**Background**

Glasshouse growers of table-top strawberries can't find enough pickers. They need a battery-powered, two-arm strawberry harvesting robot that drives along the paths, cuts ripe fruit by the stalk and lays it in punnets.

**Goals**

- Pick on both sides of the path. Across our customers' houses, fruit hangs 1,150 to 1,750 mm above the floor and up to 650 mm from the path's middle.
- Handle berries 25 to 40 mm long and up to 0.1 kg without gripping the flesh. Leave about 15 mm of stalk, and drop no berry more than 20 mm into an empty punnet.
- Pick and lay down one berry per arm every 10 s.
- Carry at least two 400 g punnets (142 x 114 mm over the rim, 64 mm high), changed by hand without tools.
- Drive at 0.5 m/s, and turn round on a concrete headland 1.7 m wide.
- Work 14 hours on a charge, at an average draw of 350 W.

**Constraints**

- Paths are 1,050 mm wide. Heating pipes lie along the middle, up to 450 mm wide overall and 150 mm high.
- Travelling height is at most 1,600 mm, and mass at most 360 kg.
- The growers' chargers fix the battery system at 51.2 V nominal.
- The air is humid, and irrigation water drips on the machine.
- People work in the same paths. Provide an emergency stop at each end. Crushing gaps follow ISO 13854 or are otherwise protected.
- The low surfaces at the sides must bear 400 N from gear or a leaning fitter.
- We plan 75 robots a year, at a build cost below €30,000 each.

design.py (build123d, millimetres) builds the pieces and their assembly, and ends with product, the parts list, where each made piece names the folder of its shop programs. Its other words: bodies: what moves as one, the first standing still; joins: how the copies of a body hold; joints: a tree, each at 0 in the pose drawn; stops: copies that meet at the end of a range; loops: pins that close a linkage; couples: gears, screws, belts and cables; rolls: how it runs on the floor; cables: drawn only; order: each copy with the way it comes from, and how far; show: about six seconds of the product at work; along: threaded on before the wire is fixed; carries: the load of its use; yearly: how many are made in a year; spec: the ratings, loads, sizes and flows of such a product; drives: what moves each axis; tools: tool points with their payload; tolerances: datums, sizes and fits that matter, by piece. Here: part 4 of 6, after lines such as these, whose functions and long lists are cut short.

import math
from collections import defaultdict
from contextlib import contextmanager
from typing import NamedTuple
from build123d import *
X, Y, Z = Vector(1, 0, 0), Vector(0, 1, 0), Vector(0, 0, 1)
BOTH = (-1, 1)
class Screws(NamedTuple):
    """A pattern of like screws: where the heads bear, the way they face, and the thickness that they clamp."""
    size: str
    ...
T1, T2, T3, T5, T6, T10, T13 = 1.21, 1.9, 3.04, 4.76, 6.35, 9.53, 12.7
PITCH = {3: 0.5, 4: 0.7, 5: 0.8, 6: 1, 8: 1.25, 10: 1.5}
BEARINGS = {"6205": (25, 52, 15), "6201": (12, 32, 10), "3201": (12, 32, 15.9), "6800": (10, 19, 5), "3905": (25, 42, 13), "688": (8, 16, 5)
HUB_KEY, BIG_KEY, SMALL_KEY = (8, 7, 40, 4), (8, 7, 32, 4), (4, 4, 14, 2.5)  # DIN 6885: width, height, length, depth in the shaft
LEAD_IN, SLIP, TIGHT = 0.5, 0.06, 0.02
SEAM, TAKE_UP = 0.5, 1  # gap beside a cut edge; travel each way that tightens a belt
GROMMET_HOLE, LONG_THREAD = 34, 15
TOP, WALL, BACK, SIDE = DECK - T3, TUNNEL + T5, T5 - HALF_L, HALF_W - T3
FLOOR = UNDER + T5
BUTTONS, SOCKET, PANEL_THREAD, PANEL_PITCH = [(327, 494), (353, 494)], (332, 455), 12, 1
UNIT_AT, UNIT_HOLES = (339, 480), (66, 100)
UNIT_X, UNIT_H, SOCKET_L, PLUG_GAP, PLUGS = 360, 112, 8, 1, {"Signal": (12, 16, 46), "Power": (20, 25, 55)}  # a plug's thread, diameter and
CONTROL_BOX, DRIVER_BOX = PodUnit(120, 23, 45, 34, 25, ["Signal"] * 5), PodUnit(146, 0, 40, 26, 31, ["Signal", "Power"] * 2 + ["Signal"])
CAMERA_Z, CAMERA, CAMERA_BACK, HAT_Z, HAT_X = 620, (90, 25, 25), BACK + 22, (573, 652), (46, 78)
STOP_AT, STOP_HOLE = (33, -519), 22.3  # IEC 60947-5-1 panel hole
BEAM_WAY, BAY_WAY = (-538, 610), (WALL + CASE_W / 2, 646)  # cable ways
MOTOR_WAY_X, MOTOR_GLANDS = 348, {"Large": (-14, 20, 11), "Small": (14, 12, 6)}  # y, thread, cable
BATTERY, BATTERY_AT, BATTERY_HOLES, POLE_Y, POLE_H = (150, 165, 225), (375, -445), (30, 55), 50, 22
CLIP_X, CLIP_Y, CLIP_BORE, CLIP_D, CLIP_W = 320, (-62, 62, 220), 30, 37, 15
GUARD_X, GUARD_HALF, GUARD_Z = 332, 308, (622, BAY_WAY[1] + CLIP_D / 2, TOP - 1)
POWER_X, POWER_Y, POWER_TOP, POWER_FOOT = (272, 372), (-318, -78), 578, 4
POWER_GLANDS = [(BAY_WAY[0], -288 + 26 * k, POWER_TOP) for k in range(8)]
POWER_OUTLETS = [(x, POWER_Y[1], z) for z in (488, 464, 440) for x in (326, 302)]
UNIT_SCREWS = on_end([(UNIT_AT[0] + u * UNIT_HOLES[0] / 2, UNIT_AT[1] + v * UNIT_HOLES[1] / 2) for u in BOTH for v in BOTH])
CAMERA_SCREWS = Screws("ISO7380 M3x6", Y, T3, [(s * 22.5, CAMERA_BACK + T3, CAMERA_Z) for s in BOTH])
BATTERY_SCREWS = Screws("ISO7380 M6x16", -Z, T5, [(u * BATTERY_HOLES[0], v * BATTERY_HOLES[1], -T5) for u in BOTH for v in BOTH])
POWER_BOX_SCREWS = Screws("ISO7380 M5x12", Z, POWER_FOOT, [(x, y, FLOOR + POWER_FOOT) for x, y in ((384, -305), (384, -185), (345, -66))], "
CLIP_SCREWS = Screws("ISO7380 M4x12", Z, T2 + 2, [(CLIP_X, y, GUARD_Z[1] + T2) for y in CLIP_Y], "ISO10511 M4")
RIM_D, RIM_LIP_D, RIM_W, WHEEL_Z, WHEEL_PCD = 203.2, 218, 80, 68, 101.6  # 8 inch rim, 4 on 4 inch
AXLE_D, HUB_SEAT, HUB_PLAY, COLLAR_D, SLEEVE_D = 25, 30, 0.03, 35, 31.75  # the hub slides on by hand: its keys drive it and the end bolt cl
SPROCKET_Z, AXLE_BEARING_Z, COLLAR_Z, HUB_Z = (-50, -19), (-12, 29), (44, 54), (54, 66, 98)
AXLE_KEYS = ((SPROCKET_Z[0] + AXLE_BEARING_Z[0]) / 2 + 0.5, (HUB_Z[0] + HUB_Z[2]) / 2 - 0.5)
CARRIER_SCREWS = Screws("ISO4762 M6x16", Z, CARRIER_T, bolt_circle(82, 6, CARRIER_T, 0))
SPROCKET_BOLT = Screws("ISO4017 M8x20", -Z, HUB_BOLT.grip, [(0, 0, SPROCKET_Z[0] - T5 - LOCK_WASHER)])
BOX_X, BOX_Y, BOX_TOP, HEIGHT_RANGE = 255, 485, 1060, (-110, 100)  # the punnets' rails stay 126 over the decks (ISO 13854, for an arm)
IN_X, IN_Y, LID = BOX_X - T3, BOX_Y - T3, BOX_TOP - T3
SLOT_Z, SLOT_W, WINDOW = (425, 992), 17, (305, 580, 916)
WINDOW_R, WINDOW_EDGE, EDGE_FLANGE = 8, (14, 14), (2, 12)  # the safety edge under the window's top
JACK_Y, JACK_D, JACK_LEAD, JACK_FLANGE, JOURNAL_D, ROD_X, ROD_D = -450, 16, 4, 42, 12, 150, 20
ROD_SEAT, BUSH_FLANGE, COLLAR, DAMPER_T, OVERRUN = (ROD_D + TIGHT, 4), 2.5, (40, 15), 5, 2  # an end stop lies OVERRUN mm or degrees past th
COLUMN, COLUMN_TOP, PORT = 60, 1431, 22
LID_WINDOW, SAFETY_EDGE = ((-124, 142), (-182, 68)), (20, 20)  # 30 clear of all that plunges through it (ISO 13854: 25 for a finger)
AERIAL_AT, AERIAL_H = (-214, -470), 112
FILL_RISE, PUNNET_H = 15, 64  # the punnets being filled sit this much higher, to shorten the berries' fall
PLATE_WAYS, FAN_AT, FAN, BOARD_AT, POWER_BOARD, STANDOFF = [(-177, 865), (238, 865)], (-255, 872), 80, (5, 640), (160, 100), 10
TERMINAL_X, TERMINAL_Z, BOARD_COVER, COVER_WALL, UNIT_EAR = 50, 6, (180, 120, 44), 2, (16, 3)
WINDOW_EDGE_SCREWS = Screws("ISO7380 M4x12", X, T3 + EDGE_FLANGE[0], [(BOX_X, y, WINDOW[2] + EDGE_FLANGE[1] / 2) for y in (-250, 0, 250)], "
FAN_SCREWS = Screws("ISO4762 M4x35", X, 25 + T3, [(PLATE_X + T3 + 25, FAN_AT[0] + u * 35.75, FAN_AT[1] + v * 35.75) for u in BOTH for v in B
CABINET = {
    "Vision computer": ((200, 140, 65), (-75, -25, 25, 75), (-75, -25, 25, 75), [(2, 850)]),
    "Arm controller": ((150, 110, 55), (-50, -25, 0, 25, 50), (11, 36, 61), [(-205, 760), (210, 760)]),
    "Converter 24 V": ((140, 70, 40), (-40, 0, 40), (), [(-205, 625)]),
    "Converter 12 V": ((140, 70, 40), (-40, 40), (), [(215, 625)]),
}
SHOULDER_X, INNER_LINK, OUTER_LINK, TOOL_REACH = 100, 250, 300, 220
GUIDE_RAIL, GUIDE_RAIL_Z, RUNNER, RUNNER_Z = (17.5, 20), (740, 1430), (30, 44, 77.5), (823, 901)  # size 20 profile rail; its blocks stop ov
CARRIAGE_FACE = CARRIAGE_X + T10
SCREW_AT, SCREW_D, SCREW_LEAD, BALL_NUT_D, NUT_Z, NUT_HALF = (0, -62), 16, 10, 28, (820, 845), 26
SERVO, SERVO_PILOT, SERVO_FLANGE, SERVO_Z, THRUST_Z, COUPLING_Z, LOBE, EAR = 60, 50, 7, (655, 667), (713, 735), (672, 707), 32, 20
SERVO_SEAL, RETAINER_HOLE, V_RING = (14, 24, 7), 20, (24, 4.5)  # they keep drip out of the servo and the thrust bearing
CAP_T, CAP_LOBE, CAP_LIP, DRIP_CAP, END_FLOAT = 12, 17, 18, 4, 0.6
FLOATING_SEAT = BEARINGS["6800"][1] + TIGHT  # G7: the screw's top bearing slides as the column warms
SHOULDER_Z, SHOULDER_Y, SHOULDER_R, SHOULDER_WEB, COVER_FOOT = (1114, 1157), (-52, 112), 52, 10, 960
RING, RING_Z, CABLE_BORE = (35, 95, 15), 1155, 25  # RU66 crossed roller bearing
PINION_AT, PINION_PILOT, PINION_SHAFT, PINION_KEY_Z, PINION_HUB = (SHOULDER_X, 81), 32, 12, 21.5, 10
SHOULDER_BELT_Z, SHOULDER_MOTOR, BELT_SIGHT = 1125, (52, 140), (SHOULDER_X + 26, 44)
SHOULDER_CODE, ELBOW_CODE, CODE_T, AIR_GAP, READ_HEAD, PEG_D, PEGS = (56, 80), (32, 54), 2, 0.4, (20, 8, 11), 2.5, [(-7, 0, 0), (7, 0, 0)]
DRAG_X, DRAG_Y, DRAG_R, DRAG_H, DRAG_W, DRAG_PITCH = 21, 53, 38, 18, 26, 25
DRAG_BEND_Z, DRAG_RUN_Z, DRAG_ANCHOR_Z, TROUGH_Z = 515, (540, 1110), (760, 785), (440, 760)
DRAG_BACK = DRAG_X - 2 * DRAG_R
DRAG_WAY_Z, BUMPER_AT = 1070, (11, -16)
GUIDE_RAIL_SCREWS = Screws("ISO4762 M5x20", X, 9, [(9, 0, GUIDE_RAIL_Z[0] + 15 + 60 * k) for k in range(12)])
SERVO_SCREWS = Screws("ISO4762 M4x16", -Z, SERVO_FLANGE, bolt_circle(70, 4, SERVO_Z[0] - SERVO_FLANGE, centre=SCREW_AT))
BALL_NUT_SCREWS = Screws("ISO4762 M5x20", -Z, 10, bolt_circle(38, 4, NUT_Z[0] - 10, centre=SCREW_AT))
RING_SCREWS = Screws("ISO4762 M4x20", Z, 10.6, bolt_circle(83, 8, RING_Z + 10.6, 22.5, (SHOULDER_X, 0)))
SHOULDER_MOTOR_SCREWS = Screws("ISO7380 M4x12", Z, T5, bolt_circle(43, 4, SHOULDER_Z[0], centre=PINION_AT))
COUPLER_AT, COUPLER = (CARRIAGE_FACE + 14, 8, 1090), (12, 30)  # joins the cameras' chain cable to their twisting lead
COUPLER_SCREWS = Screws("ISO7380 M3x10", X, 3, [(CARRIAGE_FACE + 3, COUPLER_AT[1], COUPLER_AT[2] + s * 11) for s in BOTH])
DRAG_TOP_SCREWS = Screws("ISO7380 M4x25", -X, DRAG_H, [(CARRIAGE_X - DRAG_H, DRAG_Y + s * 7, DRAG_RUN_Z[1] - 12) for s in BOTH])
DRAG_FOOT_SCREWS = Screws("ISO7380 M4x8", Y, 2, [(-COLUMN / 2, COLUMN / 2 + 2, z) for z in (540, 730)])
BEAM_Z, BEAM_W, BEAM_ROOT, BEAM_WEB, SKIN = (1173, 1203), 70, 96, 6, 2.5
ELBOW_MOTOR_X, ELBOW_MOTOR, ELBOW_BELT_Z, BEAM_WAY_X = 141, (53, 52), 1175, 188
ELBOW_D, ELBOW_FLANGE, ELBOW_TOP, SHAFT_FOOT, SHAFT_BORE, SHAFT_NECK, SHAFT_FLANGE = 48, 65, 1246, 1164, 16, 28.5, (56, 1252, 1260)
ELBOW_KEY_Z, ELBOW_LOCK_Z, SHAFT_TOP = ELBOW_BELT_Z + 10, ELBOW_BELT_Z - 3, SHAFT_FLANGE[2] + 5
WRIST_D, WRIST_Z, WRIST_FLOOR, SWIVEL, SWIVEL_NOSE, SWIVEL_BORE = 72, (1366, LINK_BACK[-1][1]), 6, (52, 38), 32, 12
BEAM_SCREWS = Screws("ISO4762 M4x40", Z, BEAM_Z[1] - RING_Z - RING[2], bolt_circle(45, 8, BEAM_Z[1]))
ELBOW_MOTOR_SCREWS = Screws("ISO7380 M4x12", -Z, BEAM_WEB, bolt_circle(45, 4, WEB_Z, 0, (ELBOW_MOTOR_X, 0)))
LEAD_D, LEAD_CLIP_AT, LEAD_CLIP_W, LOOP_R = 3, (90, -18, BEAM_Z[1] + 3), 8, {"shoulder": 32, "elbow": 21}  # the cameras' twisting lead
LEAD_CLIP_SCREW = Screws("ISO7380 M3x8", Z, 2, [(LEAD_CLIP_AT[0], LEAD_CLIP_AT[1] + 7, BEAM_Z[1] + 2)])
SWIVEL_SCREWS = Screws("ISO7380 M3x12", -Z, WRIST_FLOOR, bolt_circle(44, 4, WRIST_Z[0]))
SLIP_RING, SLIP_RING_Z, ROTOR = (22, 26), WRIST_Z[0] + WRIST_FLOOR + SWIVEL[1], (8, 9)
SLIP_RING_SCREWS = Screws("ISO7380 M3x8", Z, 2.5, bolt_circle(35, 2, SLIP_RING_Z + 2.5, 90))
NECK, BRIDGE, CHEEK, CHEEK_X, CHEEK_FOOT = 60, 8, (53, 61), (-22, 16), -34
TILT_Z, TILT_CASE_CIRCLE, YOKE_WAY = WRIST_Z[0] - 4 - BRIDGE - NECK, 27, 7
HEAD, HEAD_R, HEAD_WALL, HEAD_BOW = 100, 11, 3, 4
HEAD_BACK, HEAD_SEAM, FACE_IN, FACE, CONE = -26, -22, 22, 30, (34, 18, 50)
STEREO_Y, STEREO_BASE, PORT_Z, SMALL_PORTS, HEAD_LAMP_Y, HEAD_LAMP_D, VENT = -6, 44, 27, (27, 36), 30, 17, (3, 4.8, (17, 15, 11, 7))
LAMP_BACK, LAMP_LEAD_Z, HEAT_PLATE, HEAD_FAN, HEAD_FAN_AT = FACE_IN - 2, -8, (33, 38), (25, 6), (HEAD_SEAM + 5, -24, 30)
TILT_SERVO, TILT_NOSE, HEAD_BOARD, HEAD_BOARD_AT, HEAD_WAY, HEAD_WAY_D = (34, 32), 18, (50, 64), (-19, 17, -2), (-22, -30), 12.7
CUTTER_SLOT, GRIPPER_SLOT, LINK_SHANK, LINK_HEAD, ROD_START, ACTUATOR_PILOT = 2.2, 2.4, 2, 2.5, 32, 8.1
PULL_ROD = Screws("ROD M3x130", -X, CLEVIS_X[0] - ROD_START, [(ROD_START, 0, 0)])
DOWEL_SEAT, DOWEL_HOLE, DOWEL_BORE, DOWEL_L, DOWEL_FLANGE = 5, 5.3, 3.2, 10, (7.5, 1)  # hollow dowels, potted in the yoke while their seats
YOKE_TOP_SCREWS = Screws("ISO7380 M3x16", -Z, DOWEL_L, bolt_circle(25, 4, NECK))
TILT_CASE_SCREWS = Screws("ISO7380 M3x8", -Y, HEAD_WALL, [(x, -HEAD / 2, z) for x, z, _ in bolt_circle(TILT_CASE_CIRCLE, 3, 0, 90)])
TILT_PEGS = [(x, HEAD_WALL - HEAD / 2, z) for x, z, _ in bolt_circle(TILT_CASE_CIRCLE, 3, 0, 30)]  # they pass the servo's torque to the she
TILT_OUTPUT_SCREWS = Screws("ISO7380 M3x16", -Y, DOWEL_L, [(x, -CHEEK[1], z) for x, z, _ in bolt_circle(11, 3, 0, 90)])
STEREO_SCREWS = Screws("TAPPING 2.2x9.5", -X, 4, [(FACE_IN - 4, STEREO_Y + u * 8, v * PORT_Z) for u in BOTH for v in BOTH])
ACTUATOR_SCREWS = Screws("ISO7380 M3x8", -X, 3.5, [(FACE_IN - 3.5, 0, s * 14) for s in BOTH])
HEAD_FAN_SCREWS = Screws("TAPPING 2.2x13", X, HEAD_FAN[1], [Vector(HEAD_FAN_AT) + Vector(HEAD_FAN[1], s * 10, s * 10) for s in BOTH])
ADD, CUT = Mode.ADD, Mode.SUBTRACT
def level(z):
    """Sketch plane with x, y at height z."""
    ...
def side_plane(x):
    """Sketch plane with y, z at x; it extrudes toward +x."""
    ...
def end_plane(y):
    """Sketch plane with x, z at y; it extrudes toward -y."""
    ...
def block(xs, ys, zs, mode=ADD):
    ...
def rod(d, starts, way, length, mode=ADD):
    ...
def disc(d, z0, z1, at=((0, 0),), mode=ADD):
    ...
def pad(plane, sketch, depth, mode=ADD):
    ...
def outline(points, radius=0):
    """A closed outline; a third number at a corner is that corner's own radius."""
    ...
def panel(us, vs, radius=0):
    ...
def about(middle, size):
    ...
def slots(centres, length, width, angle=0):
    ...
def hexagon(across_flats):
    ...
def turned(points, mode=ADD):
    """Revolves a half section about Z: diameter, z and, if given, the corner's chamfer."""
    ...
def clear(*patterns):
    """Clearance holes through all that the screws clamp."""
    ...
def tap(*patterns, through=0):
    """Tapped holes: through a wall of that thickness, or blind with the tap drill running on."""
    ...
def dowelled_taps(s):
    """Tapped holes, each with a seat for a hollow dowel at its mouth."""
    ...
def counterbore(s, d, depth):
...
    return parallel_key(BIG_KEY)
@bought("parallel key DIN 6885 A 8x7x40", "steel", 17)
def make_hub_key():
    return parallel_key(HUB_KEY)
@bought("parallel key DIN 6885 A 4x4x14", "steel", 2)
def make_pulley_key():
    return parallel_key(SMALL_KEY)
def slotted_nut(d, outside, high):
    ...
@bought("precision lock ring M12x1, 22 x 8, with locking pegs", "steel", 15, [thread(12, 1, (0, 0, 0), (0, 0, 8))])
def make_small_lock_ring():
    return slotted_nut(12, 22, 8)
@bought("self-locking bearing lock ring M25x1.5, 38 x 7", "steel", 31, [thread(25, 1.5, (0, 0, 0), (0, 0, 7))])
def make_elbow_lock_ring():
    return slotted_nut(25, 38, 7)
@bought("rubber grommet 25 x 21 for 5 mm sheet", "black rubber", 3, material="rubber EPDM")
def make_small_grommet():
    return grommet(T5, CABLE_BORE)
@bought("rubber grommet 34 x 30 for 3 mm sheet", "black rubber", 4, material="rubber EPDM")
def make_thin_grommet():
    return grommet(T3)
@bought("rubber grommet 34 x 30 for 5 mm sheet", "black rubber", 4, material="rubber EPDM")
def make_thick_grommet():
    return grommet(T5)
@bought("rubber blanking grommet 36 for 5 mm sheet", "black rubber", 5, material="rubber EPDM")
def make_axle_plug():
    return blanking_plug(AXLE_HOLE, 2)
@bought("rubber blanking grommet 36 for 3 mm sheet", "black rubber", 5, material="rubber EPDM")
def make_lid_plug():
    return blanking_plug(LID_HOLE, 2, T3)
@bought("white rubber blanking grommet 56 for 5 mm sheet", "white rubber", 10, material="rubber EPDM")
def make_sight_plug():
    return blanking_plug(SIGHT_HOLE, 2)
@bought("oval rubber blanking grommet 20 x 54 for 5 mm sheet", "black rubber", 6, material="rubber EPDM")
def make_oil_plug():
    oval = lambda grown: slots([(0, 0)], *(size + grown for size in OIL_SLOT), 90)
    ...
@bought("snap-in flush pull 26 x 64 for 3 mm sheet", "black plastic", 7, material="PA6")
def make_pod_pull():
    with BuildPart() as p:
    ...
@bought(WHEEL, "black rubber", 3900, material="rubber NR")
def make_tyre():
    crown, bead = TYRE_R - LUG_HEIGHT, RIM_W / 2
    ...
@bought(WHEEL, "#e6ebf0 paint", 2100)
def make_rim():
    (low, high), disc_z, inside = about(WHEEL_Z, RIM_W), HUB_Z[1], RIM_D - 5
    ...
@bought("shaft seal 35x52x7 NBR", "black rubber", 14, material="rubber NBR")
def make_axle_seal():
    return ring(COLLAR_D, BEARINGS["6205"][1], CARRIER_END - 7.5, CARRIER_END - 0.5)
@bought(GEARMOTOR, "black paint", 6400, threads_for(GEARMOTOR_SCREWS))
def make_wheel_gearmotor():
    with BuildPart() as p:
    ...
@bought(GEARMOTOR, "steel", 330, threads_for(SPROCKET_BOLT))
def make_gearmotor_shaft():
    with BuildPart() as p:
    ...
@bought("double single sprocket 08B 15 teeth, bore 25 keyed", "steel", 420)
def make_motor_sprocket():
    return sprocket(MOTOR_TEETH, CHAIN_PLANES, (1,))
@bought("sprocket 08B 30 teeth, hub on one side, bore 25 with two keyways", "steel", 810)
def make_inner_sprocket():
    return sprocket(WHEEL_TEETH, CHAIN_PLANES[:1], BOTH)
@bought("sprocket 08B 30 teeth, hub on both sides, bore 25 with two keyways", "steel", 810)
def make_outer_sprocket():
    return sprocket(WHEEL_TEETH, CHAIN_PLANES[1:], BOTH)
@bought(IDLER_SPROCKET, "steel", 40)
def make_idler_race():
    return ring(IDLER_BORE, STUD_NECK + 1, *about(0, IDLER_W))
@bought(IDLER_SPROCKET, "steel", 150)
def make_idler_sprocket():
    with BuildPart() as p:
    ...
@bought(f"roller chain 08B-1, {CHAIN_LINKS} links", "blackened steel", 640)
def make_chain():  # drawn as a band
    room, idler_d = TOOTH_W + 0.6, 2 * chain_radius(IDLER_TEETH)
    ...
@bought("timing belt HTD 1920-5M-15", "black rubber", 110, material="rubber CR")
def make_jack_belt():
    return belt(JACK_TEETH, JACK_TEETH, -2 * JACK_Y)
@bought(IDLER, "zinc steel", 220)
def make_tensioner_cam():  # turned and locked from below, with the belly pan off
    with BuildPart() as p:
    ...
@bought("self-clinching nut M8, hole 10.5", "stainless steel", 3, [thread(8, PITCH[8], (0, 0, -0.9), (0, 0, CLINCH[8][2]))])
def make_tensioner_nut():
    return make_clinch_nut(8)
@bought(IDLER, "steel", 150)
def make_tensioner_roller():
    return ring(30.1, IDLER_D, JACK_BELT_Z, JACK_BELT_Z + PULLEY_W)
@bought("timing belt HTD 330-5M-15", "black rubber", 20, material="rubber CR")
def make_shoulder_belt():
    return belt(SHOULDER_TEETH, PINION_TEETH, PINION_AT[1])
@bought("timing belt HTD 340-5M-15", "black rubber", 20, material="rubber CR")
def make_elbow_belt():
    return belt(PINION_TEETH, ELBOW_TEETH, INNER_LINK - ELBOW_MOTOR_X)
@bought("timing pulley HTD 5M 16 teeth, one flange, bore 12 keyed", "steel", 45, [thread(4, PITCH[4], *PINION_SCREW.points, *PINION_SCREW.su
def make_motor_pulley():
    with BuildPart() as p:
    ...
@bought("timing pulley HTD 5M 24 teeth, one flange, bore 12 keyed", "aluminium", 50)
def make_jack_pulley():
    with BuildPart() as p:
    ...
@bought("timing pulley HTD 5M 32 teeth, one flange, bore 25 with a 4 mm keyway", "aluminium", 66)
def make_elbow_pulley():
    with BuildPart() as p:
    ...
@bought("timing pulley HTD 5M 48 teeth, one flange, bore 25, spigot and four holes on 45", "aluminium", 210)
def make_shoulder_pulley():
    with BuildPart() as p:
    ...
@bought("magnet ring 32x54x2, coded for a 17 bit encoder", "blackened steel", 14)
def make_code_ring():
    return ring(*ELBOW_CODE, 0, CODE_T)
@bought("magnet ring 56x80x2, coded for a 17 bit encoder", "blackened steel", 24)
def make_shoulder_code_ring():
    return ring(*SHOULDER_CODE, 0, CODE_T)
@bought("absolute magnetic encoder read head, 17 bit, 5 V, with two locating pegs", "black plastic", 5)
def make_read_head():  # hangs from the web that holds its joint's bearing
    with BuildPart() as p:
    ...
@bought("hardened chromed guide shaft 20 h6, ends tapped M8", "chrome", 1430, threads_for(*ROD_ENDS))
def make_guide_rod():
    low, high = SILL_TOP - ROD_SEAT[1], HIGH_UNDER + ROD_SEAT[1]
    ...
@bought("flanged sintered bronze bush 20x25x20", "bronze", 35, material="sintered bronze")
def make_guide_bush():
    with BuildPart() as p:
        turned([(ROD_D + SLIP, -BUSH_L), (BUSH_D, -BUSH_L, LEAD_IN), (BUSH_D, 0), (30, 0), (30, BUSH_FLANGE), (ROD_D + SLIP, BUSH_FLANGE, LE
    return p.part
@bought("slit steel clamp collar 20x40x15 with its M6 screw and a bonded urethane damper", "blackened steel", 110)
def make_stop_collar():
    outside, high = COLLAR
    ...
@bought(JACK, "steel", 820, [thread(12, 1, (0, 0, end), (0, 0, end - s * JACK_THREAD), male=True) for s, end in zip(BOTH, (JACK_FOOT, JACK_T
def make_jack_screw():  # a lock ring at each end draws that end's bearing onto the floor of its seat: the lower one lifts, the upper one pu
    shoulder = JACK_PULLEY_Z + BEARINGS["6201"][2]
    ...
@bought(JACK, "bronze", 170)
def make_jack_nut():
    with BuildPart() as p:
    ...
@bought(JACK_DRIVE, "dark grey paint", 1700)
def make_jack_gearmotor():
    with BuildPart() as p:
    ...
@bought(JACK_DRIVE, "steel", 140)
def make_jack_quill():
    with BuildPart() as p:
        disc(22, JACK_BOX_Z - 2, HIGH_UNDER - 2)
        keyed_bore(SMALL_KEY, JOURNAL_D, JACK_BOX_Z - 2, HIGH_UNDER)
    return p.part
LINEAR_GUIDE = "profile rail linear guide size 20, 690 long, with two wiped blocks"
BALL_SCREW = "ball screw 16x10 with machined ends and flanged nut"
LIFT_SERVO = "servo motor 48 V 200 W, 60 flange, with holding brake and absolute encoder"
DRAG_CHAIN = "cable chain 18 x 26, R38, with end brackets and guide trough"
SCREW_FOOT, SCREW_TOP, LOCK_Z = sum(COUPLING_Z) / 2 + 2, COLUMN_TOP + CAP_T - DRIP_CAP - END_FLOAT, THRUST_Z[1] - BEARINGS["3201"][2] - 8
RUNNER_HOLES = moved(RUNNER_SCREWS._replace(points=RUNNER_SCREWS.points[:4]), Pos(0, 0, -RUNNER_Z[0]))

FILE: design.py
SERVO_PLUG = (-SERVO / 2 - 12, SCREW_AT[1], SERVO_Z[0] - 95)


def rail_section(play=0):
    high, half = GUIDE_RAIL[0] + play, GUIDE_RAIL[1] / 2 + play
    side = [(0, half), (7, half), (9.5, half - 2.5), (12, half - 2.5), (14.5, half), (high, half)]
    return outline([(x, -y) for x, y in side] + side[::-1])


@bought(LINEAR_GUIDE, "steel", 1520)
def make_guide_rail():
    with BuildPart() as p:
        pad(level(GUIDE_RAIL_Z[0]), rail_section(), GUIDE_RAIL_Z[1] - GUIDE_RAIL_Z[0])
        clear(GUIDE_RAIL_SCREWS)
        counterbore(GUIDE_RAIL_SCREWS, 9.5, 9)
    return p.part


@bought(LINEAR_GUIDE, "steel", 300, threads_for(RUNNER_HOLES))
def make_guide_block():
    with BuildPart() as p:
        block((4.6, RUNNER[0]), about(0, RUNNER[1]), about(0, 50.5))
        block((4.6, RUNNER[0] - 1), about(0, RUNNER[1] - 1), about(0, RUNNER[2]))
        pad(level(-RUNNER[2] / 2), rail_section(0.05), RUNNER[2], CUT)
        tap(RUNNER_HOLES)
    return p.part


@bought(BALL_SCREW, "steel", 1080, [thread(12, 1, (0, 0, COUPLING_Z[1] + 1), (0, 0, LOCK_Z + 10), male=True)])
def make_ball_screw():  # the ball track is drawn as rings
    neck, top_seat = COUPLING_Z[1] + 1, SCREW_TOP - BEARINGS["6800"][2]
    track = [at for z in range(THRUST_Z[1] + 15, COLUMN_TOP - 5, SCREW_LEAD) for at in ((SCREW_D, z - 2), (SCREW_D - 2.6, z), (SCREW_D, z + 2))]
    with BuildPart() as p:
        turned([(0, SCREW_FOOT), (10, SCREW_FOOT, LEAD_IN), (10, neck), (JOURNAL_D, neck), (JOURNAL_D, THRUST_Z[1]), (SCREW_D, THRUST_Z[1]), *track,
                (SCREW_D, COLUMN_TOP - 1), (12.5, COLUMN_TOP - 1), (12.5, top_seat), (10, top_seat), (10, SCREW_TOP, LEAD_IN), (0, SCREW_TOP)])
    return p.part


@bought("sealing end cap 19x4 NBR", "black rubber", 2, material="rubber NBR")
def make_drip_cap():
    return ring(0, FLOATING_SEAT, -DRIP_CAP, 0)


@bought(BALL_SCREW, "steel", 230)
def make_ball_nut():
    flange = NUT_Z[0] - BALL_NUT_SCREWS.grip
    with BuildPart() as p:
        disc(48, flange, NUT_Z[0], [SCREW_AT])
        disc(BALL_NUT_D - SLIP, flange, flange + 57, [SCREW_AT])
        disc(SCREW_D + 0.1, flange, flange + 57, [SCREW_AT], CUT)
        clear(BALL_NUT_SCREWS)
    return p.part


@bought(LIFT_SERVO, "black paint", 1400)
def make_lift_motor():
    face = SERVO_Z[0]
    with BuildPart() as p:
        pad(level(face - 110), panel(about(0, SERVO), about(SCREW_AT[1], SERVO), 4), 110)
        disc(52, face - 130, face - 110, [SCREW_AT])
        disc(SERVO_PILOT - SLIP, face, face + 3, [SCREW_AT])
        rod(16, [SERVO_PLUG], X, 13)
        disc(14.1, face - 20, face + 3, [SCREW_AT], CUT)
        clear(SERVO_SCREWS)
        for x, y, z in SERVO_SCREWS.points:  # the corners are relieved behind the flange
            block(about(x, 11), about(y, 11), (face - 110, z), CUT)
    return p.part


@bought(LIFT_SERVO, "steel", 60)
def make_lift_motor_shaft():
    d, low, high = SERVO_SEAL[0], SERVO_Z[0] - 20, SERVO_Z[0] + 32
    with BuildPart() as p:
        turned([(0, low), (d, low), (d, high, 1), (0, high)])
    return p.part


@bought("shaft seal 14x24x7 NBR with dust lip", "black rubber", 4, material="rubber NBR")
def make_servo_seal():
    bore, outside, width = SERVO_SEAL
    return ring(bore, outside, -width, 0)


@bought("V-ring seal VA-16 NBR", "black rubber", 1, material="rubber NBR")
def make_thrust_seal():  # throws off what runs down the screw
    bore, (lip, high) = SCREW_D - 0.5, V_RING  # stretched onto the shaft
    with BuildPart() as p:
        turned([(bore, 1.5), (lip - 4.5, 1.5), (lip - 1.5, 0), (lip, 0), (lip - 3, 2), (lip - 3, high), (bore, high)])
    return p.part


@bought("clamp coupling 30 x 35, bores 14 and 10", "aluminium", 52)
def make_coupling():
    (low, high), mid = COUPLING_Z, sum(COUPLING_Z) / 2
    with BuildPart() as p:
        turned([(14, low), (30, low), (30, mid - 4), (25, mid - 4), (25, mid + 4), (30, mid + 4), (30, high), (10, high), (10, mid), (14, mid)])
    return p.part


@bought(DRAG_CHAIN, "black plastic", 140)
def make_cable_chain_run():
    """The links that always hang straight from the carriage: notched side bands, and a pair of cross bars on each."""
    (low, high), half = DRAG_RUN_Z, DRAG_H / 2
    joints = range(low + DRAG_PITCH, high - 20, DRAG_PITCH)
    edge = [(half, low), *(at for z in joints for at in ((half, z - 2), (half - 5, z), (half, z + 2))), (half, high)]
    with BuildPart() as p:
        for y in (DRAG_Y + DRAG_W / 2, DRAG_Y - DRAG_W / 2 + 2.5):
            pad(end_plane(y), outline([(DRAG_X + u, z) for u, z in edge] + [(DRAG_X - u, z) for u, z in edge[::-1]]), 2.5)
        with Locations(*((DRAG_X + s * (half - 1), DRAG_Y, z - DRAG_PITCH / 2) for s in BOTH for z in joints if z < DRAG_WAY_Z - 20)):
            Box(2, DRAG_W, 12)
        block(about(DRAG_X, DRAG_H), about(DRAG_Y, DRAG_W), (high - 20, high))
        clear(DRAG_TOP_SCREWS)
    return p.part


@bought(DRAG_CHAIN, "black plastic", 100)
def make_cable_chain_bend():  # rolls up the trough through half of the lift's stroke
    with BuildPart() as p:
        with BuildSketch(level(DRAG_BEND_Z)):
            with Locations((DRAG_X, DRAG_Y)):
                Rectangle(DRAG_H, DRAG_W)
                Rectangle(DRAG_H - 4, DRAG_W - 5, mode=CUT)
        revolve(axis=Axis((DRAG_X - DRAG_R, 0, DRAG_BEND_Z), Y), revolution_arc=180)
    return p.part


@bought(DRAG_CHAIN, "aluminium", 360)
def make_cable_chain_trough():  # with the chain's fixed bracket at its top
    xs, ys = about(DRAG_X - DRAG_R, 2 * DRAG_R + DRAG_H + 0.6), about(DRAG_Y, DRAG_W + 0.6)
    with BuildPart() as p:
        block((xs[0] - 2, xs[1] + 2), (ys[0] - 2, ys[1] + 2), TROUGH_Z)
        block((xs[0] + 12, xs[1] - 12), (COLUMN / 2, DRAG_Y), TROUGH_Z)
        block(xs, ys, (TROUGH_Z[0] + 2, TROUGH_Z[1]), CUT)
        block((xs[0] + 14, xs[1] - 14), (COLUMN / 2 + 2, ys[1] + 2), TROUGH_Z, CUT)
        block((xs[0] - 2, DRAG_BACK + DRAG_H / 2), ys, DRAG_ANCHOR_Z)
        block(about(DRAG_BACK, DRAG_H - 4), about(DRAG_Y, DRAG_W - 5), DRAG_ANCHOR_Z, CUT)
        clear(DRAG_FOOT_SCREWS)
    return p.part


# ================================================================ bought: rotary drives
CROSSED_ROLLER = "sealed crossed roller bearing RU66, 35x95x15"
SHOULDER_DRIVE = "brushless planetary gear motor 48 V 150 W 10:1 with driver, encoder and spring brake"
ELBOW_DRIVE = "flat brushless planetary gear motor 48 V 100 W 10:1 with driver, encoder and spring brake"
SWIVEL_DRIVE = "hollow gear servo 24 V 30 W 50:1 with output bearings and absolute encoder"
TILT_DRIVE = "gear servo 24 V 20 W 50:1 with output bearings and absolute encoder"
JAW_DRIVE = "screw actuator 24 V 6 W, 10 mm stroke, 90 N, with a sealed rod that doesn't turn and position feedback"
ROD_NOSE = X * (ROD_START + 4)
SHOULDER_PLUGS = [(SHOULDER_X + dx, PINION_AT[1] - SHOULDER_MOTOR[0] / 2 - 6, z) for dx, z in ((-10, 1005), (0, 980))]  # in and out
ELBOW_PLUG = (ELBOW_MOTOR_X - ELBOW_MOTOR[0] / 2 - 6, 0, BEAM_Z[1] + 14)
SWIVEL_PLUG, SLIP_RING_PLUG = (-26, 0, SLIP_RING_Z + 4), (-16, 0, SLIP_RING_Z + 16)
CAPSULE = "capsule slip ring 22 mm: 24 V 4 A, CAN and two shielded USB 2.0 pairs, with leads"


@bought(CROSSED_ROLLER, "steel", 420)
def make_shoulder_outer_ring():
    with BuildPart() as p:
        disc(RING[1], RING_Z, RING_Z + RING[2], [(SHOULDER_X, 0)])
        disc(62.1, RING_Z, RING_Z + RING[2], [(SHOULDER_X, 0)], CUT)
        clear(RING_SCREWS)
        counterbore(RING_SCREWS, 8, 5)
    return p.part


@bought(CROSSED_ROLLER, "steel", 200, [thread(4, PITCH[4], at, at - Z * RING[2]) for at in BEAM_SCREWS.sunk(BEAM_SCREWS.grip)])
def make_shoulder_inner_ring():
    with BuildPart() as p:
        disc(62, RING_Z, RING_Z + RING[2])
        disc(RING[0], RING_Z, RING_Z + RING[2], mode=CUT)
        tap(BEAM_SCREWS, through=RING[2])
    return p.part


@bought(SHOULDER_DRIVE, "black paint", 1200, threads_for(SHOULDER_MOTOR_SCREWS))
def make_shoulder_motor():
    (d, length), face = SHOULDER_MOTOR, SHOULDER_Z[0] - T5
    with BuildPart() as p:
        disc(d, face - length, face, [PINION_AT])
        disc(PINION_PILOT - SLIP, face, face + 3, [PINION_AT])
        rod(12, SHOULDER_PLUGS, Y, 14)
        disc(PINION_SHAFT + 0.1, face - 15, face + 3, [PINION_AT], CUT)
        tap(SHOULDER_MOTOR_SCREWS)
    return p.part


def pinion_shaft(length):
    with BuildPart() as p:
        turned([(0, -15), (PINION_SHAFT, -15), (PINION_SHAFT, length, LEAD_IN), (0, length)])
        keyseat(SMALL_KEY, PINION_SHAFT, PINION_KEY_Z)
    return p.part


@bought(SHOULDER_DRIVE, "steel", 30)
def make_shoulder_motor_shaft():
    return pinion_shaft(34)


@bought(ELBOW_DRIVE, "black paint", 420, threads_for(ELBOW_MOTOR_SCREWS))
def make_elbow_motor():
    (d, length), face, at = ELBOW_MOTOR, BEAM_Z[1], [(ELBOW_MOTOR_X, 0)]
    with BuildPart() as p:
        disc(d, face, face + length, at)
        disc(PINION_PILOT - SLIP, face - 3, face, at)
        rod(12, [ELBOW_PLUG], X, d + 12)  # a socket on each side
        disc(PINION_SHAFT + 0.1, face - 3, face + 15, at, CUT)
        tap(ELBOW_MOTOR_SCREWS)
    return p.part


@bought(ELBOW_DRIVE, "steel", 30)
def make_elbow_motor_shaft():
    return pinion_shaft(38)


@bought("V-ring seal VA-28 NBR", "black rubber", 2, material="rubber NBR")
def make_elbow_seal():
    bore = SHAFT_NECK - 0.9  # stretched onto the shaft
    with BuildPart() as p:
        turned([(bore, ELBOW_TOP + 2), (34, ELBOW_TOP + 2), (39, ELBOW_TOP), (41, ELBOW_TOP), (36, ELBOW_TOP + 2.5), (36, SHAFT_FLANGE[1]), (bore, SHAFT_FLANGE[1])])
    return p.part


@bought(SWIVEL_DRIVE, "black paint", 200, threads_for(SWIVEL_SCREWS, SLIP_RING_SCREWS))
def make_swivel_servo():
    floor = WRIST_Z[0] + WRIST_FLOOR
    with BuildPart() as p:
        disc(SWIVEL[0], floor, floor + SWIVEL[1])
        disc(SWIVEL_BORE + 4.1, floor, floor + SWIVEL[1], mode=CUT)
        block((SWIVEL_PLUG[0], SWIVEL_PLUG[0] + 10), about(0, 12), about(SWIVEL_PLUG[2], 8))
        tap(SWIVEL_SCREWS, SLIP_RING_SCREWS)
    return p.part


@bought(SWIVEL_DRIVE, "aluminium", 50, threads_for(YOKE_TOP_SCREWS))
def make_swivel_output():
    face, floor, top = NECK + BRIDGE, WRIST_Z[0] + WRIST_FLOOR - TILT_Z, SLIP_RING_Z - SEAM - TILT_Z
    with BuildPart() as p:
        turned([(SWIVEL_BORE, face, 2), (SWIVEL_NOSE, face), (SWIVEL_NOSE, floor - 0.1), (SWIVEL_BORE + 4, floor - 0.1), (SWIVEL_BORE + 4, top), (SWIVEL_BORE, top, LEAD_IN)])
        dowelled_taps(YOKE_TOP_SCREWS)
    return p.part


@bought(CAPSULE, "black plastic", 22)
def make_slip_ring():
    with BuildPart() as p:
        disc(SLIP_RING[0], SLIP_RING_Z, SLIP_RING_Z + SLIP_RING[1])
        pad(level(SLIP_RING_Z), slots([(0, 0)], 44, 12, 90), SLIP_RING_SCREWS.grip)
        block((SLIP_RING_PLUG[0], 0), about(0, 16), about(SLIP_RING_PLUG[2], 8))
        disc(ROTOR[0] + 0.1, SLIP_RING_Z, SLIP_RING_Z + 20, mode=CUT)
        clear(SLIP_RING_SCREWS)
    return p.part


@bought(CAPSULE, "black plastic", 6)
def make_slip_ring_rotor():
    with BuildPart() as p:
        disc(ROTOR[0], -ROTOR[1], 19.9)
    return p.part


@bought("rubber bush 7 long, tight on an 8 shaft and in a 12 bore", "black rubber", 1, material="rubber EPDM")
def make_rotor_bush():  # the swivel's output turns the slip ring by it, without side load
    return ring(ROTOR[0] - 0.3, SWIVEL_BORE + 0.5, -ROTOR[1], -2)


@bought(TILT_DRIVE, "black paint", 85, threads_for(TILT_CASE_SCREWS))
def make_tilt_servo():
    face = (0, HEAD_WALL - HEAD / 2, 0)
    with BuildPart() as p:
        rod(TILT_SERVO[0], [face], Y, TILT_SERVO[1])
        rod(TILT_NOSE + 0.1, [face], Y, 5, CUT)
        rod(PEG_D - TIGHT, TILT_PEGS, -Y, HEAD_WALL)
        chamfer(p.edges().group_by(Axis.Y)[0], 0.4)
        tap(TILT_CASE_SCREWS)
    return p.part


@bought(TILT_DRIVE, "aluminium", 15, threads_for(TILT_OUTPUT_SCREWS))
def make_tilt_output():
    with BuildPart() as p:
        rod(TILT_NOSE, [(0, -CHEEK[0], 0)], Y, CHEEK[0] - HEAD / 2 + HEAD_WALL + 5)
        dowelled_taps(TILT_OUTPUT_SCREWS)
    return p.part


@bought(JAW_DRIVE, "steel", 42)
def make_jaw_actuator():
    with BuildPart() as p:
        rod(20, [(FACE_IN, 0, 0)], -X, 28)
        rod(8, [(FACE_IN, 0, 0)], X, 6)
        pad(side_plane(FACE_IN - ACTUATOR_SCREWS.grip), slots([(0, 0)], 35, 9, 90), ACTUATOR_SCREWS.grip)
        rod(5.1, [(8, 0, 0)], X, 20, CUT)
        clear(ACTUATOR_SCREWS)
    return p.part


@bought(JAW_DRIVE, "stainless steel", 4, [thread(PULL_ROD.d, PITCH[PULL_ROD.d], ROD_NOSE, ROD_NOSE - X * 6)])
def make_actuator_rod():
    with BuildPart() as p:
        rod(5, [ROD_NOSE], -X, 27)
        rod(PULL_ROD.d, [ROD_NOSE], -X, 6, CUT)
    return p.part


# ================================================================ bought: sensors, lamps and electrics
@bought("stereo camera module with projector and colour lens, 44 mm base, USB 2.0, 5 V 1.5 W", "black plastic", 16)
def make_stereo_camera():
    eyes = about(STEREO_Y, STEREO_BASE)
    with BuildPart() as p:
        pad(side_plane(FACE_IN - STEREO_SCREWS.grip), panel((eyes[0] - 8, SMALL_PORTS[-1] + 5), about(0, 14), 2), STEREO_SCREWS.grip)
        rod(8, [(FACE_IN, y, 0) for y in eyes], X, 4.5)
        rod(5, [(FACE_IN + 4, y, 0) for y in eyes], X, 1, CUT)
        rod(4, [(FACE_IN, y, 0) for y in SMALL_PORTS], X, 4)
        clear(moved(STEREO_SCREWS, Pos(0, 0, PORT_Z)))
    return p.part


@bought("sealed fan 25 x 6, 5 V 0.4 W, 1.4 l/s", "black plastic", 5)
def make_head_fan():
    (x, y, z), (size, t) = HEAD_FAN_AT, HEAD_FAN
    with BuildPart() as p:
        pad(side_plane(x), panel(about(y, size), about(z, size), 2), t)
        rod(size - 2, [HEAD_FAN_AT], X, t, CUT)
        rod(12, [HEAD_FAN_AT], X, t)
        with Locations(Plane((x + t / 2, y, z), z_dir=X).location), PolarLocations(8.7, 5):
            Box(6.2, 0.8, 5, rotation=(40, 0, 0))
        clear(HEAD_FAN_SCREWS)
    return p.part


@bought("split strain-relief bush for 6 mm cable, hole 12.7", "black plastic", 1, material="PA6")
def make_strain_relief():  # closes on the lead after its plugs have passed the hole
    wall, body = HEAD_SEAM - HEAD_BACK, HEAD_WAY_D - 0.1
    with BuildPart() as p:
        turned([(6, -wall - 3), (body - 1, -wall - 3), (body + 1, -wall), (body, -wall), (body, 0), (15, 0), (15, 2, 1), (6, 2)])
    return p.part


@bought("LED lamp module with lens and aluminium back, warm white, 24 V 1.5 W", "#ffdf9e plastic", 5)
def make_head_lamp():
    with BuildPart() as p:
        rod(HEAD_LAMP_D - 0.1, [(FACE_IN, 0, 0)], X, 7)
        fillet(p.edges().sort_by(Axis.X)[-1], 3)
        rod(HEAD_LAMP_D + 3, [(FACE_IN, 0, 0)], -X, 2)
    return p.part


CAMERA_PLUG = (-25, BACK + 11, CAMERA_Z - CAMERA[2] / 2)


@bought("stereo depth camera 90 x 25 x 25 with IMU, power over Ethernet, 4 W", "#141416 plastic", 75, threads_for(CAMERA_SCREWS))
def make_depth_camera():
    with BuildPart() as p:
        pad(end_plane(CAMERA_BACK), slots([(0, CAMERA_Z)], CAMERA[0], CAMERA[2]), CAMERA[1])
        chamfer(p.faces().sort_by(Axis.Y)[-1].edges(), 3)
        rod(10, [(x, CAMERA_BACK - CAMERA[1], CAMERA_Z) for x in (-32, -12, 12, 32)], Y, 1.5, CUT)
        tap(CAMERA_SCREWS)
    return p.part


@bought("LiFePO4 battery module 12.8 V 105 Ah with fuse, protection board and thermistor", "dark grey plastic", 12000, threads_for(BATTERY_SCREWS))
def make_battery():
    with BuildPart() as p:
        pad(level(0), panel(about(0, BATTERY[0]), about(0, BATTERY[1]), 8), BATTERY[2])
        for s in BOTH:
            block(about(0, 24), about(s * POLE_Y, 20), (BATTERY[2], BATTERY[2] + POLE_H))  # shrouded terminals
        tap(BATTERY_SCREWS)
    return p.part


def unit_screws(*hands):
    """The corner plate's four screws, about the middle of a unit."""
    holes = [(u * UNIT_HOLES[0] / 2, v * UNIT_HOLES[1] / 2) for u in BOTH for v in BOTH]
    return Screws(UNIT_SCREWS.size, -Z, T5, [(hand * (UNIT_X - UNIT_AT[0]) + x, y, -T5) for hand in hands for x, y in holes])


def unit_sockets(unit):
    return [(PLUGS[kind][0], Vector(unit.socket_x(k), UNIT_H / 2, unit.row)) for k, kind in enumerate(unit.plugs)]


def unit_threads(unit, *hands):
    return threads_for(unit_screws(*hands)) + [thread(d, PANEL_PITCH, at, at + Y * SOCKET_L, male=True) for d, at in unit_sockets(unit)]


def pod_unit(unit, *hands):
    with BuildPart() as p:
        pad(level(unit.back), panel(about(0, unit.width), about(0, UNIT_H), 3), unit.front - unit.back)
        rod(10, unit_screws(*hands).sunk(T5), Z, unit.front)
        for d, at in unit_sockets(unit):
            rod(d, [at], Y, SOCKET_L)
        tap(unit_screws(*hands))
    return p.part


def plug_thread(kind):
    return [thread(PLUGS[kind][0], PANEL_PITCH, (0, 0, 0), (0, 0, SOCKET_L - PLUG_GAP))]


def round_plug(kind):  # crimped on once its lead has passed the glands and grommets
    bore, d, length = PLUGS[kind]
    with BuildPart() as p:
        turned([(bore, 0, LEAD_IN), (d, 0, LEAD_IN), (d, 16, LEAD_IN), (d - 2, 16), (d - 2, length - 12), (0.6 * d, length), (0, length),
                (0, SOCKET_L - PLUG_GAP), (bore, SOCKET_L - PLUG_GAP)])
    return p.part


@bought("sealed coded plug M12x1, 63 V 4 A, field-wireable with crimp contacts", "black plastic", 14, plug_thread("Signal"))
def make_signal_plug():
    return round_plug("Signal")


@bought("sealed keyed power plug M20x1, 63 V 40 A a pole, for 4 to 6 mm2, field-wireable with crimp contacts", "black plastic", 45, plug_thread("Power"))
def make_power_plug():  # two poles on a feed, three on a motor's phases
    return round_plug("Power")


@bought("sealing cap M12x1 for a spare socket", "black plastic", 2, plug_thread("Signal"))
def make_socket_cap():
    (bore, d, _), depth = PLUGS["Signal"], SOCKET_L - PLUG_GAP
    with BuildPart() as p:
        turned([(bore, 0, LEAD_IN), (d, 0, LEAD_IN), (d, depth + 5, LEAD_IN), (0, depth + 5), (0, depth), (bore, depth)])
    return p.part


@bought("sealed power box 48 V 100 A: lockable isolator, main and branch fuses, precharge, two contactors, safety relay with instant and delayed outputs, glands", "black paint", 3200)
def make_power_box():  # its isolator faces out of the right bay
    foot, isolator = FLOOR + POWER_FOOT, Vector(POWER_X[1], -250, 500)
    with BuildPart() as p:
        pad(side_plane(POWER_X[0]), panel(POWER_Y, (foot, POWER_TOP), 8), POWER_X[1] - POWER_X[0])
        pad(level(FLOOR), panel((POWER_X[0] + 26, POWER_X[1] + 22), (POWER_Y[0], POWER_Y[1] + 22), 6), POWER_FOOT)
        rod(20, POWER_GLANDS, Z, SOCKET_L)
        rod(18, POWER_OUTLETS, Y, SOCKET_L)
        rod(64, [isolator], X, 8)
        pad(side_plane(isolator.X), slots([(isolator.Y, isolator.Z)], 58, 14, 90), 30)
        rod(8, [isolator + Vector(20, -7, 14)], Y, 14, CUT)  # for a padlock
        clear(POWER_BOX_SCREWS)
    return p.part


@bought("sealed Ethernet switch 48 V 5 W, fed by and feeding power over Ethernet", "dark grey paint", 350, unit_threads(CONTROL_BOX, -1))
def make_network_switch():
    return pod_unit(CONTROL_BOX, -1)


@bought("base controller 48 V 15 W with IMU, CAN, a powered Ethernet port, 5 V and 12 V outputs, and the stop line wired through", "dark grey paint", 450, unit_threads(CONTROL_BOX, 1))
def make_base_controller():
    return pod_unit(CONTROL_BOX, 1)


@bought("brushless motor driver 48 V 40 A with brake output and two-channel safe stop input", "aluminium", 900, unit_threads(DRIVER_BOX, *BOTH))
def make_wheel_driver():  # lies flat on its corner plate, which takes its heat
    return pod_unit(DRIVER_BOX, *BOTH)

def cabinet_unit(name):
    """A finned case with an ear at each side, and round sockets along its lower and upper edge."""
    (w, h, depth), lower, upper, _ = CABINET[name]
    with BuildPart() as p:
        pad(level(0), panel(about(0, w), about(0, h), 4), depth)
        with Locations((0, 0, depth)), GridLocations(1, 12, 1, int(h / 12) - 1):
            Box(w, 6, 10, mode=CUT)
        for side, sockets in ((-1, lower), (1, upper)):
            if sockets:
                rod(12, [(x, side * h / 2, SOCKET_DEPTH) for x in sockets], Y * side, SOCKET_L)
        pad(level(0), panel(about(0, w + 2 * UNIT_EAR[0]), about(0, h - 20), 3), UNIT_EAR[1])
        clear(cabinet_screws(name))
    return p.part


SOCKET_DEPTH = 18
for name, what, grams in (("Vision computer", "fanless GPU computer 12 V 90 W with radio, three Ethernet and four USB ports", 2800),
                          ("Arm controller", "two-axis servo driver and arm controller 48 V 30 A with brake outputs, two-channel safe stop input, CAN and a fused arm supply", 1100),
                          ("Converter 24 V", "DC converter 48 V to 24 V 200 W", 600), ("Converter 12 V", "DC converter 48 V to 12 V 200 W", 600)):
    PIECES[name] = {"bought": what, "finish": "#55575a paint", "grams": grams}


@bought("fan 80 x 25, 12 V 2 W, with finger guards", "black plastic", 90)
def make_fan():
    with BuildPart() as p:
        pad(level(0), panel(about(0, FAN), about(0, FAN), 4), 25)
        disc(FAN - 4, 0, 25, mode=CUT)
        disc(34, 0, 25)
        with Locations((0, 0, 12.5)), PolarLocations(27.5, 7):
            Box(23, 1.5, 20, rotation=(40, 0, 0))
        with Locations((0, 0, 0.75), (0, 0, 24.25)), GridLocations(1, 7, 1, 10):  # the guards' bars
            Box(FAN - 2, 1.5, 1.5)
        clear(moved(FAN_SCREWS, on_plate(*FAN_AT).inverse()))
    return p.part


@bought("pressure-sensitive safety edge ISO 13856-2, 20 x 20 with 15 of overtravel, self-adhesive, made up as a frame", "black rubber", 230, material="rubber EPDM")
def make_safety_edge():  # a hand on the rim of the lid's window stops the robot
    (xs, ys), (w, high) = LID_WINDOW, SAFETY_EDGE
    with BuildPart() as p:
        pad(level(BOX_TOP), panel((xs[0] - w, xs[1] + w), (ys[0] - w, ys[1] + w), 10 + w), high)
        pad(level(BOX_TOP), panel(xs, ys, 10), high, CUT)
        fillet(p.edges().group_by(Axis.Z)[-1], 5)
    return p.part


@bought("pressure-sensitive safety edge ISO 13856-2, 14 x 14 with 8 of overtravel, on a flanged carrier", "black rubber", 110)
def make_window_safety_edge():  # stops the sinking housing when it meets an arm that lies over the pod's wall
    (w, high), (t, flange), half, top = WINDOW_EDGE, EDGE_FLANGE, WINDOW[0] - WINDOW_R, WINDOW[2]
    with BuildPart() as p:
        block(about(IN_X, w), (-half, half), (top - high, top))
        fillet(p.edges().filter_by(Axis.Y).group_by(Axis.Z)[0], 5)
        block((IN_X - t, IN_X), (-half, half), (top, top + flange))
        clear(WINDOW_EDGE_SCREWS)
    return p.part


@bought("emergency stop button 22 mm, 40 mm mushroom, two NC contacts", "#d0202c plastic", 60, [thread(22, 1.5, (0, 0, 0), (0, 0, -16), male=True)])
def make_stop_button():
    with BuildPart() as p:
        turned([(0, -42), (22, -42), (22, 0), (29, 0), (29, 6), (20, 6), (20, 11), (40, 11), (40, 38), (0, 38)])
        fillet(p.edges().group_by(Axis.Z)[-1], 17)
    return p.part


@bought("yellow backing ring for a 22 mm stop button", "#e8c410 plastic", 2)
def make_stop_backing():
    return ring(STOP_HOLE, 50, 0, 1)


@bought("panel lock ring M22x1.5", "black plastic", 3, [thread(22, 1.5, (0, 0, 0), (0, 0, 7))])
def make_stop_lock_ring():
    return slotted_nut(22, 30, 7)


PANEL_M12 = [thread(PANEL_THREAD, PANEL_PITCH, (0, 0, 0), (0, 0, -12), male=True)]


@bought("sealed push button M12x1, 48 V 1 A", "#55575a plastic", 9, PANEL_M12)
def make_push_button():
    with BuildPart() as p:
        turned([(0, -16), (PANEL_THREAD, -16), (PANEL_THREAD, 0), (19, 0), (19, 2.5, 1), (12, 2.5), (12, 4, LEAD_IN), (0, 4)])
    return p.part


@bought("charging socket M12x1, 63 V 16 A, with cap", "black plastic", 14, PANEL_M12)
def make_charging_socket():
    with BuildPart() as p:
        turned([(0, -16), (PANEL_THREAD, -16), (PANEL_THREAD, 0), (18, 0), (18, 3), (14, 3), (14, 10, 1), (0, 10)])
    return p.part


@bought("sealed rotary switch M12x1.5, two ways, 48 V 1 A, with a metal knob", "stainless steel", 25, [thread(12, 1.5, (0, 0, 0), (0, 0, -10), male=True)])
def make_mode_switch():  # chooses between the pendant and automatic work
    with BuildPart() as p:
        turned([(0, -16), (PANEL_THREAD, -16), (PANEL_THREAD, 0), (19, 0), (19, 3), (10, 3), (10, 8), (17, 8), (17, 20, 2), (0, 20)])
    return p.part


@bought("whip aerial 2.4 GHz with M6 stud", "black plastic", 18, [thread(6, 1, (0, 0, 0), (0, 0, -13), male=True)])
def make_aerial():
    with BuildPart() as p:
        turned([(0, -13), (6, -13), (6, 0), (12, 0), (12, 3), (7, 5), (5, AERIAL_H, 1), (0, AERIAL_H)])
    return p.part


def gland(bore, size=12, reach=8):
    dome = 1.11 * (size + 3)
    with BuildPart() as p:
        turned([(0, -reach), (size, -reach), (size, 5.5), (dome, 5.5), (dome, 16), (size, 22), (0, 22)])
        pad(level(0), hexagon(size + 3), 3.5)
        disc(bore, -reach, 22, mode=CUT)
    return p.part


@bought("GLAND M12", "black plastic", 6)
def make_cord_gland():
    return gland(4.5)


@bought("GLAND M12", "black plastic", 6)
def make_cable_gland():
    return gland(6.5)


def long_gland(kind):
    _, size, d = MOTOR_GLANDS[kind]
    return gland(d + 0.5, size, LONG_THREAD)


@bought("long-thread cable gland M12x1.5 for 3 to 6.5 mm", "black plastic", 7, [thread(12, 1.5, (0, 0, 0), (0, 0, -LONG_THREAD), male=True)])
def make_small_gland():
    return long_gland("Small")


@bought("long-thread cable gland M20x1.5 for 8 to 13 mm", "black plastic", 12, [thread(20, 1.5, (0, 0, 0), (0, 0, -LONG_THREAD), male=True)])
def make_large_gland():
    return long_gland("Large")


@bought("gland lock ring M20x1.5", "black plastic", 2, [thread(20, 1.5, (0, 0, 0), (0, 0, 4))])
def make_large_lock_ring():
    return slotted_nut(20, 27, 4)


@bought("rubber-lined cable clamp DIN 3016, 30 x 15", "black rubber", 22)
def make_cable_clip():
    (x, z), roof = BAY_WAY, GUARD_Z[1]
    with BuildPart() as p:
        rod(CLIP_D - 1, [(x, -CLIP_W / 2, z)], Y, CLIP_W)
        block((x, CLIP_X + 7), about(0, CLIP_W), (roof + T2 - CLIP_SCREWS.grip, roof))
        rod(CLIP_BORE, [(x, -CLIP_W / 2, z)], Y, CLIP_W, CUT)
        clear(moved(CLIP_SCREWS, Pos(0, -CLIP_Y[0], 0)))
    return p.part


def cable_bush(hole, bore, length):
    with BuildPart() as p:
        turned([(bore, -length, 0.3), (hole - 0.3, -length, 0.3), (hole - 0.3, 0), (hole + 5, 0), (hole + 5, 2), (bore, 2, 1)])
    return p.part


@bought("flanged nylon cable bush for a 25 bore, 58 long", "white plastic", 9, material="PA6")
def make_cable_bush():
    return cable_bush(CABLE_BORE, 21, 58)


@bought("flanged nylon cable bush for a 16 bore, 102 long", "white plastic", 6, material="PA6")
def make_elbow_liner():
    return cable_bush(SHAFT_BORE, 13.5, SHAFT_TOP - SHAFT_FOOT + 1)


@bought("shielded in-line coupler M8 for two USB 2.0 pairs, keyed, on a mounting foot", "black plastic", 12)
def make_camera_coupler():
    (x, y, z), (d, length) = COUPLER_AT, COUPLER
    with BuildPart() as p:
        rod(d, [(x, y - length / 2, z)], Y, length)
        block((CARRIAGE_FACE, x), about(y, 10), about(z, 8))
        pad(side_plane(CARRIAGE_FACE), slots([(y, z)], 32, 10, 90), COUPLER_SCREWS.grip)
        clear(COUPLER_SCREWS)
    return p.part


@bought("nylon P-clip for a 3 mm cable", "black plastic", 0.4, material="PA6")
def make_lead_clip():  # keeps the shoulder's twist apart from the elbow's
    x, y, z = LEAD_CLIP_AT
    start = [(x - LEAD_CLIP_W / 2, y, z)]
    with BuildPart() as p:
        rod(LEAD_D + 2, start, X, LEAD_CLIP_W)
        block(about(x, LEAD_CLIP_W), (y, y + 11), (BEAM_Z[1], BEAM_Z[1] + LEAD_CLIP_SCREW.grip))
        rod(LEAD_D, start, X, LEAD_CLIP_W, CUT)
        clear(LEAD_CLIP_SCREW)
    return p.part


@bought("gland lock ring M12x1.5", "black plastic", 1, [thread(12, 1.5, (0, 0, 0), (0, 0, 4))])
def make_gland_lock_ring():
    return slotted_nut(12, 19, 4)


@bought("corded hand pendant with two sticks and a rubber underside, 5 V", "#141416 plastic", 260)
def make_pendant():
    half = [(25, -18, 12), (52, -48, 14), (84, -36, 14), (62, 42, 22)]
    with BuildPart() as p:
        pad(level(0), outline(half + [(-x, y, r) for x, y, r in half[::-1]]), 32)
        fillet(p.edges().group_by(Axis.Z)[-1], 10)
        disc(7, 32, 44, [(s * 26, 4) for s in BOTH])
        disc(18, 44, 48, [(s * 26, 4) for s in BOTH])
    return p.part


@bought("strawberry punnet 400 g", "white plastic", 15, prop=True)
def make_punnet():
    with BuildPart() as p:
        pad(level(0), panel(about(0, 132), about(0, 104), 12), PUNNET_H)
        pad(level(PUNNET_H - 7), panel(about(0, 142), about(0, 114), 16), 7)
        pad(level(1), panel(about(0, 130), about(0, 102), 11), PUNNET_H, CUT)
    return p.part


# ================================================================ putting it together
PLACES, BODIES, STEPS, SHOULDER_LUGS = defaultdict(list), defaultdict(list, chassis=[]), [[]], {}
JOINS, JOINTS, STOPS, COUPLES, LOOPS, DRIVES, TOOLS, WHEELS, CABLES = ([] for _ in range(9))
STANDARD = {"ISO7380": "Button screw", "ISO4762": "Cap screw", "ISO4017": "Hex bolt", "ISO4026": "Set screw", "TAPPING": "Tapping screw",
            "ISO10642": "Countersunk screw", "ROD": "Threaded rod", "ISO10511": "Lock nut", "CLINCH": "Clinch nut", "INSERT": "Insert"}
HOME, HALF_TURN, UPSIDE_DOWN = Location(), Rot(0, 0, 180), Rot(180, 0, 0)


def facing(at, way):
    return Plane(Vector(at), z_dir=way).location


def standard(size):
    kind, measure = size.split()
    PIECES[name := f"{STANDARD[kind]} {measure}"] = {"bought": size, "finish": "brass" if kind == "INSERT" else "stainless steel"}
    return name


class Bench(NamedTuple):
    """Adds pieces to one body, in the order of assembly. Places and directions are those of the unit whose origin it holds."""
    body: str
    origin: Location = HOME

    def at(self, place):
        return Bench(self.body, self.origin * place)

    def copy(self, name, at=HOME):
        PLACES[name].append(self.origin * at)
        BODIES[self.body].append(copy := f"{name}-{len(PLACES[name])}")
        return copy

    def fitted(self, name):
        """The copy of a piece that this body already has."""
        return next(copy for copy in BODIES[self.body] if copy.startswith(name))

    def step(self, copies, way, travel=60):
        if isinstance(way, str):
            how = {"in_place": way}
        elif isinstance(way, list):
            how = {"path": [tuple(along(self.origin, move)) for move in way]}
        else:
            how = {"from": tuple(along(self.origin, way)), "travel": travel}
        STEPS[-1].append({"put": copies, **(how if STEPS[-1] else {})})
        return copies

    def put(self, name, way=Z, travel=60, at=HOME, **joins):
        copy, = self.step([self.copy(name, at)], way, travel)
        JOINS.extend([copy, other, how] for how, other in joins.items())
        return copy

    def screw(self, *patterns, way=None):
        """Screws in metal threads go in with medium threadlocker; nuts have nylon inserts."""
        for s in patterns:
            screws = self.step([self.copy(standard(s.size), facing(p, s.out)) for p in s.points], way or s.out, s.length + 2)
            if s.nut.startswith("ISO"):
                self.step([self.copy(standard(s.nut), facing(p, -s.out)) for p in s.sunk(s.grip)], -s.out, s.length - s.grip + 1)
        return screws

    def locked_screw(self, s):
        self.put("Lock washer", s.out, 10, facing(s.points[0], s.out))
        self.screw(s)

    def dowelled_screw(self, s, host):
        for at in s.points:
            self.put("Hollow dowel", s.out, DOWEL_L + 2, facing(at, s.out), glue=host)  # epoxy
        self.screw(s)

    def press_nuts(self, host, *patterns, sheet=0):
        """Heat-set inserts from the screw's side, or clinch nuts from behind a sheet."""
        for s in patterns:
            way = -s.out if sheet else s.out
            nuts = self.step([self.copy(standard(s.nut), facing(p, way)) for p in s.sunk(s.grip + sheet)], way, 10)
            JOINS.extend([nut, host, "press"] for nut in nuts)  # a knurled insert is melted in

    def bearing(self, size, turning, at, way, travel=40, housing=None, shaft=None):
        outer, inner = self.step([self.copy(f"Outer ring {size}", at), Bench(turning.body, self.origin).copy(f"Inner ring {size}", at)], way, travel)
        JOINS.extend([a, b, "press"] for a, b in ((outer, housing), (inner, shaft)) if b)
        return inner

    def key(self, key, shaft_d, z, sides=(1,), aside=0):
        name = {HUB_KEY: "Hub key", BIG_KEY: "Axle key", SMALL_KEY: "Pulley key"}[key]
        for side in (self.at(HOME if s > 0 else HALF_TURN) for s in sides):
            side.put(name, [X * 6, Z * aside] if aside else X, 8, Pos(shaft_d / 2 - key[3], 0, z))

    @contextmanager
    def group(self, name, way=Z, travel=100):
        STEPS.append([])
        yield
        steps = STEPS.pop()
        self.step([f"@{name}"], way, travel)
        STEPS[-1].insert(-1, {"group": name, "steps": steps})

    def joint(self, name, moves, kind="hinge", at=HOME, axis=Z, limits=None, z=0):
        """Hangs a new body on this one, and gives the bench for it."""
        place = self.origin * at
        JOINTS.append({"name": name, "type": kind, "on": self.body, "moves": moves, "at": tuple(point(place, (0, 0, z))), "axis": tuple(along(place, axis)),
                       **({"range": list(limits)} if limits else {})})
        return Bench(moves, place)


def drive(joint, by, rated, peak, speed, brake=False):
    DRIVES.append({"joint": joint, "by": list(by), "rated": rated, "peak": peak, "speed": speed, "brake": brake})


def end_stops(joint, limits, pairs):
    STOPS.extend({"joint": joint, "at": end + s * OVERRUN, "between": list(pair)} for s, end, pair in zip(BOTH, limits, pairs))


chassis = Bench("chassis")
SIDES = {"right": chassis, "left": chassis.at(HALF_TURN)}
ENDS = {"front": chassis, "rear": chassis.at(HALF_TURN)}


def other_end(y):
    """Carries a piece whose middle is at y to the far end of its pod."""
    return Pos(0, -2 * y, 0)


def build_axle(side, place, name, sprocket_name, hand):
    """A bearing cartridge with its axle and sprocket."""
    fixed, wheel = side.at(place), side.joint(name, name, at=place, axis=Z * hand, z=WHEEL_Z)
    with fixed.group(f"{name} cartridge"):
        carrier = fixed.put("Bearing carrier")
        outer = fixed.bearing("6205", wheel, Pos(0, 0, AXLE_BEARING_Z[1]), Z, housing=carrier)
        fixed.put("Axle seal", Z, 20, press=carrier)
        axle = wheel.put("Stub axle", Z, 110, press=outer)
        wheel.put("Bearing sleeve", -Z, 80, Pos(0, 0, AXLE_BEARING_Z[0] + BEARINGS["6205"][2]))
        fixed.bearing("6205", wheel, Pos(0, 0, AXLE_BEARING_Z[0]), -Z, 60, carrier, axle)
    fixed.screw(CARRIER_SCREWS)
    return wheel, fit_sprocket(wheel, sprocket_name, BOTH)


def fit_sprocket(shaft, name, keys=(1,)):
    shaft.key(BIG_KEY, AXLE_D, AXLE_KEYS[0], keys)
    wheel = shaft.put(name, -Z, 40)
    shaft.put("End washer", -Z, 10, Pos(0, 0, SPROCKET_Z[0] - T5))
    shaft.locked_screw(SPROCKET_BOLT)
    return wheel
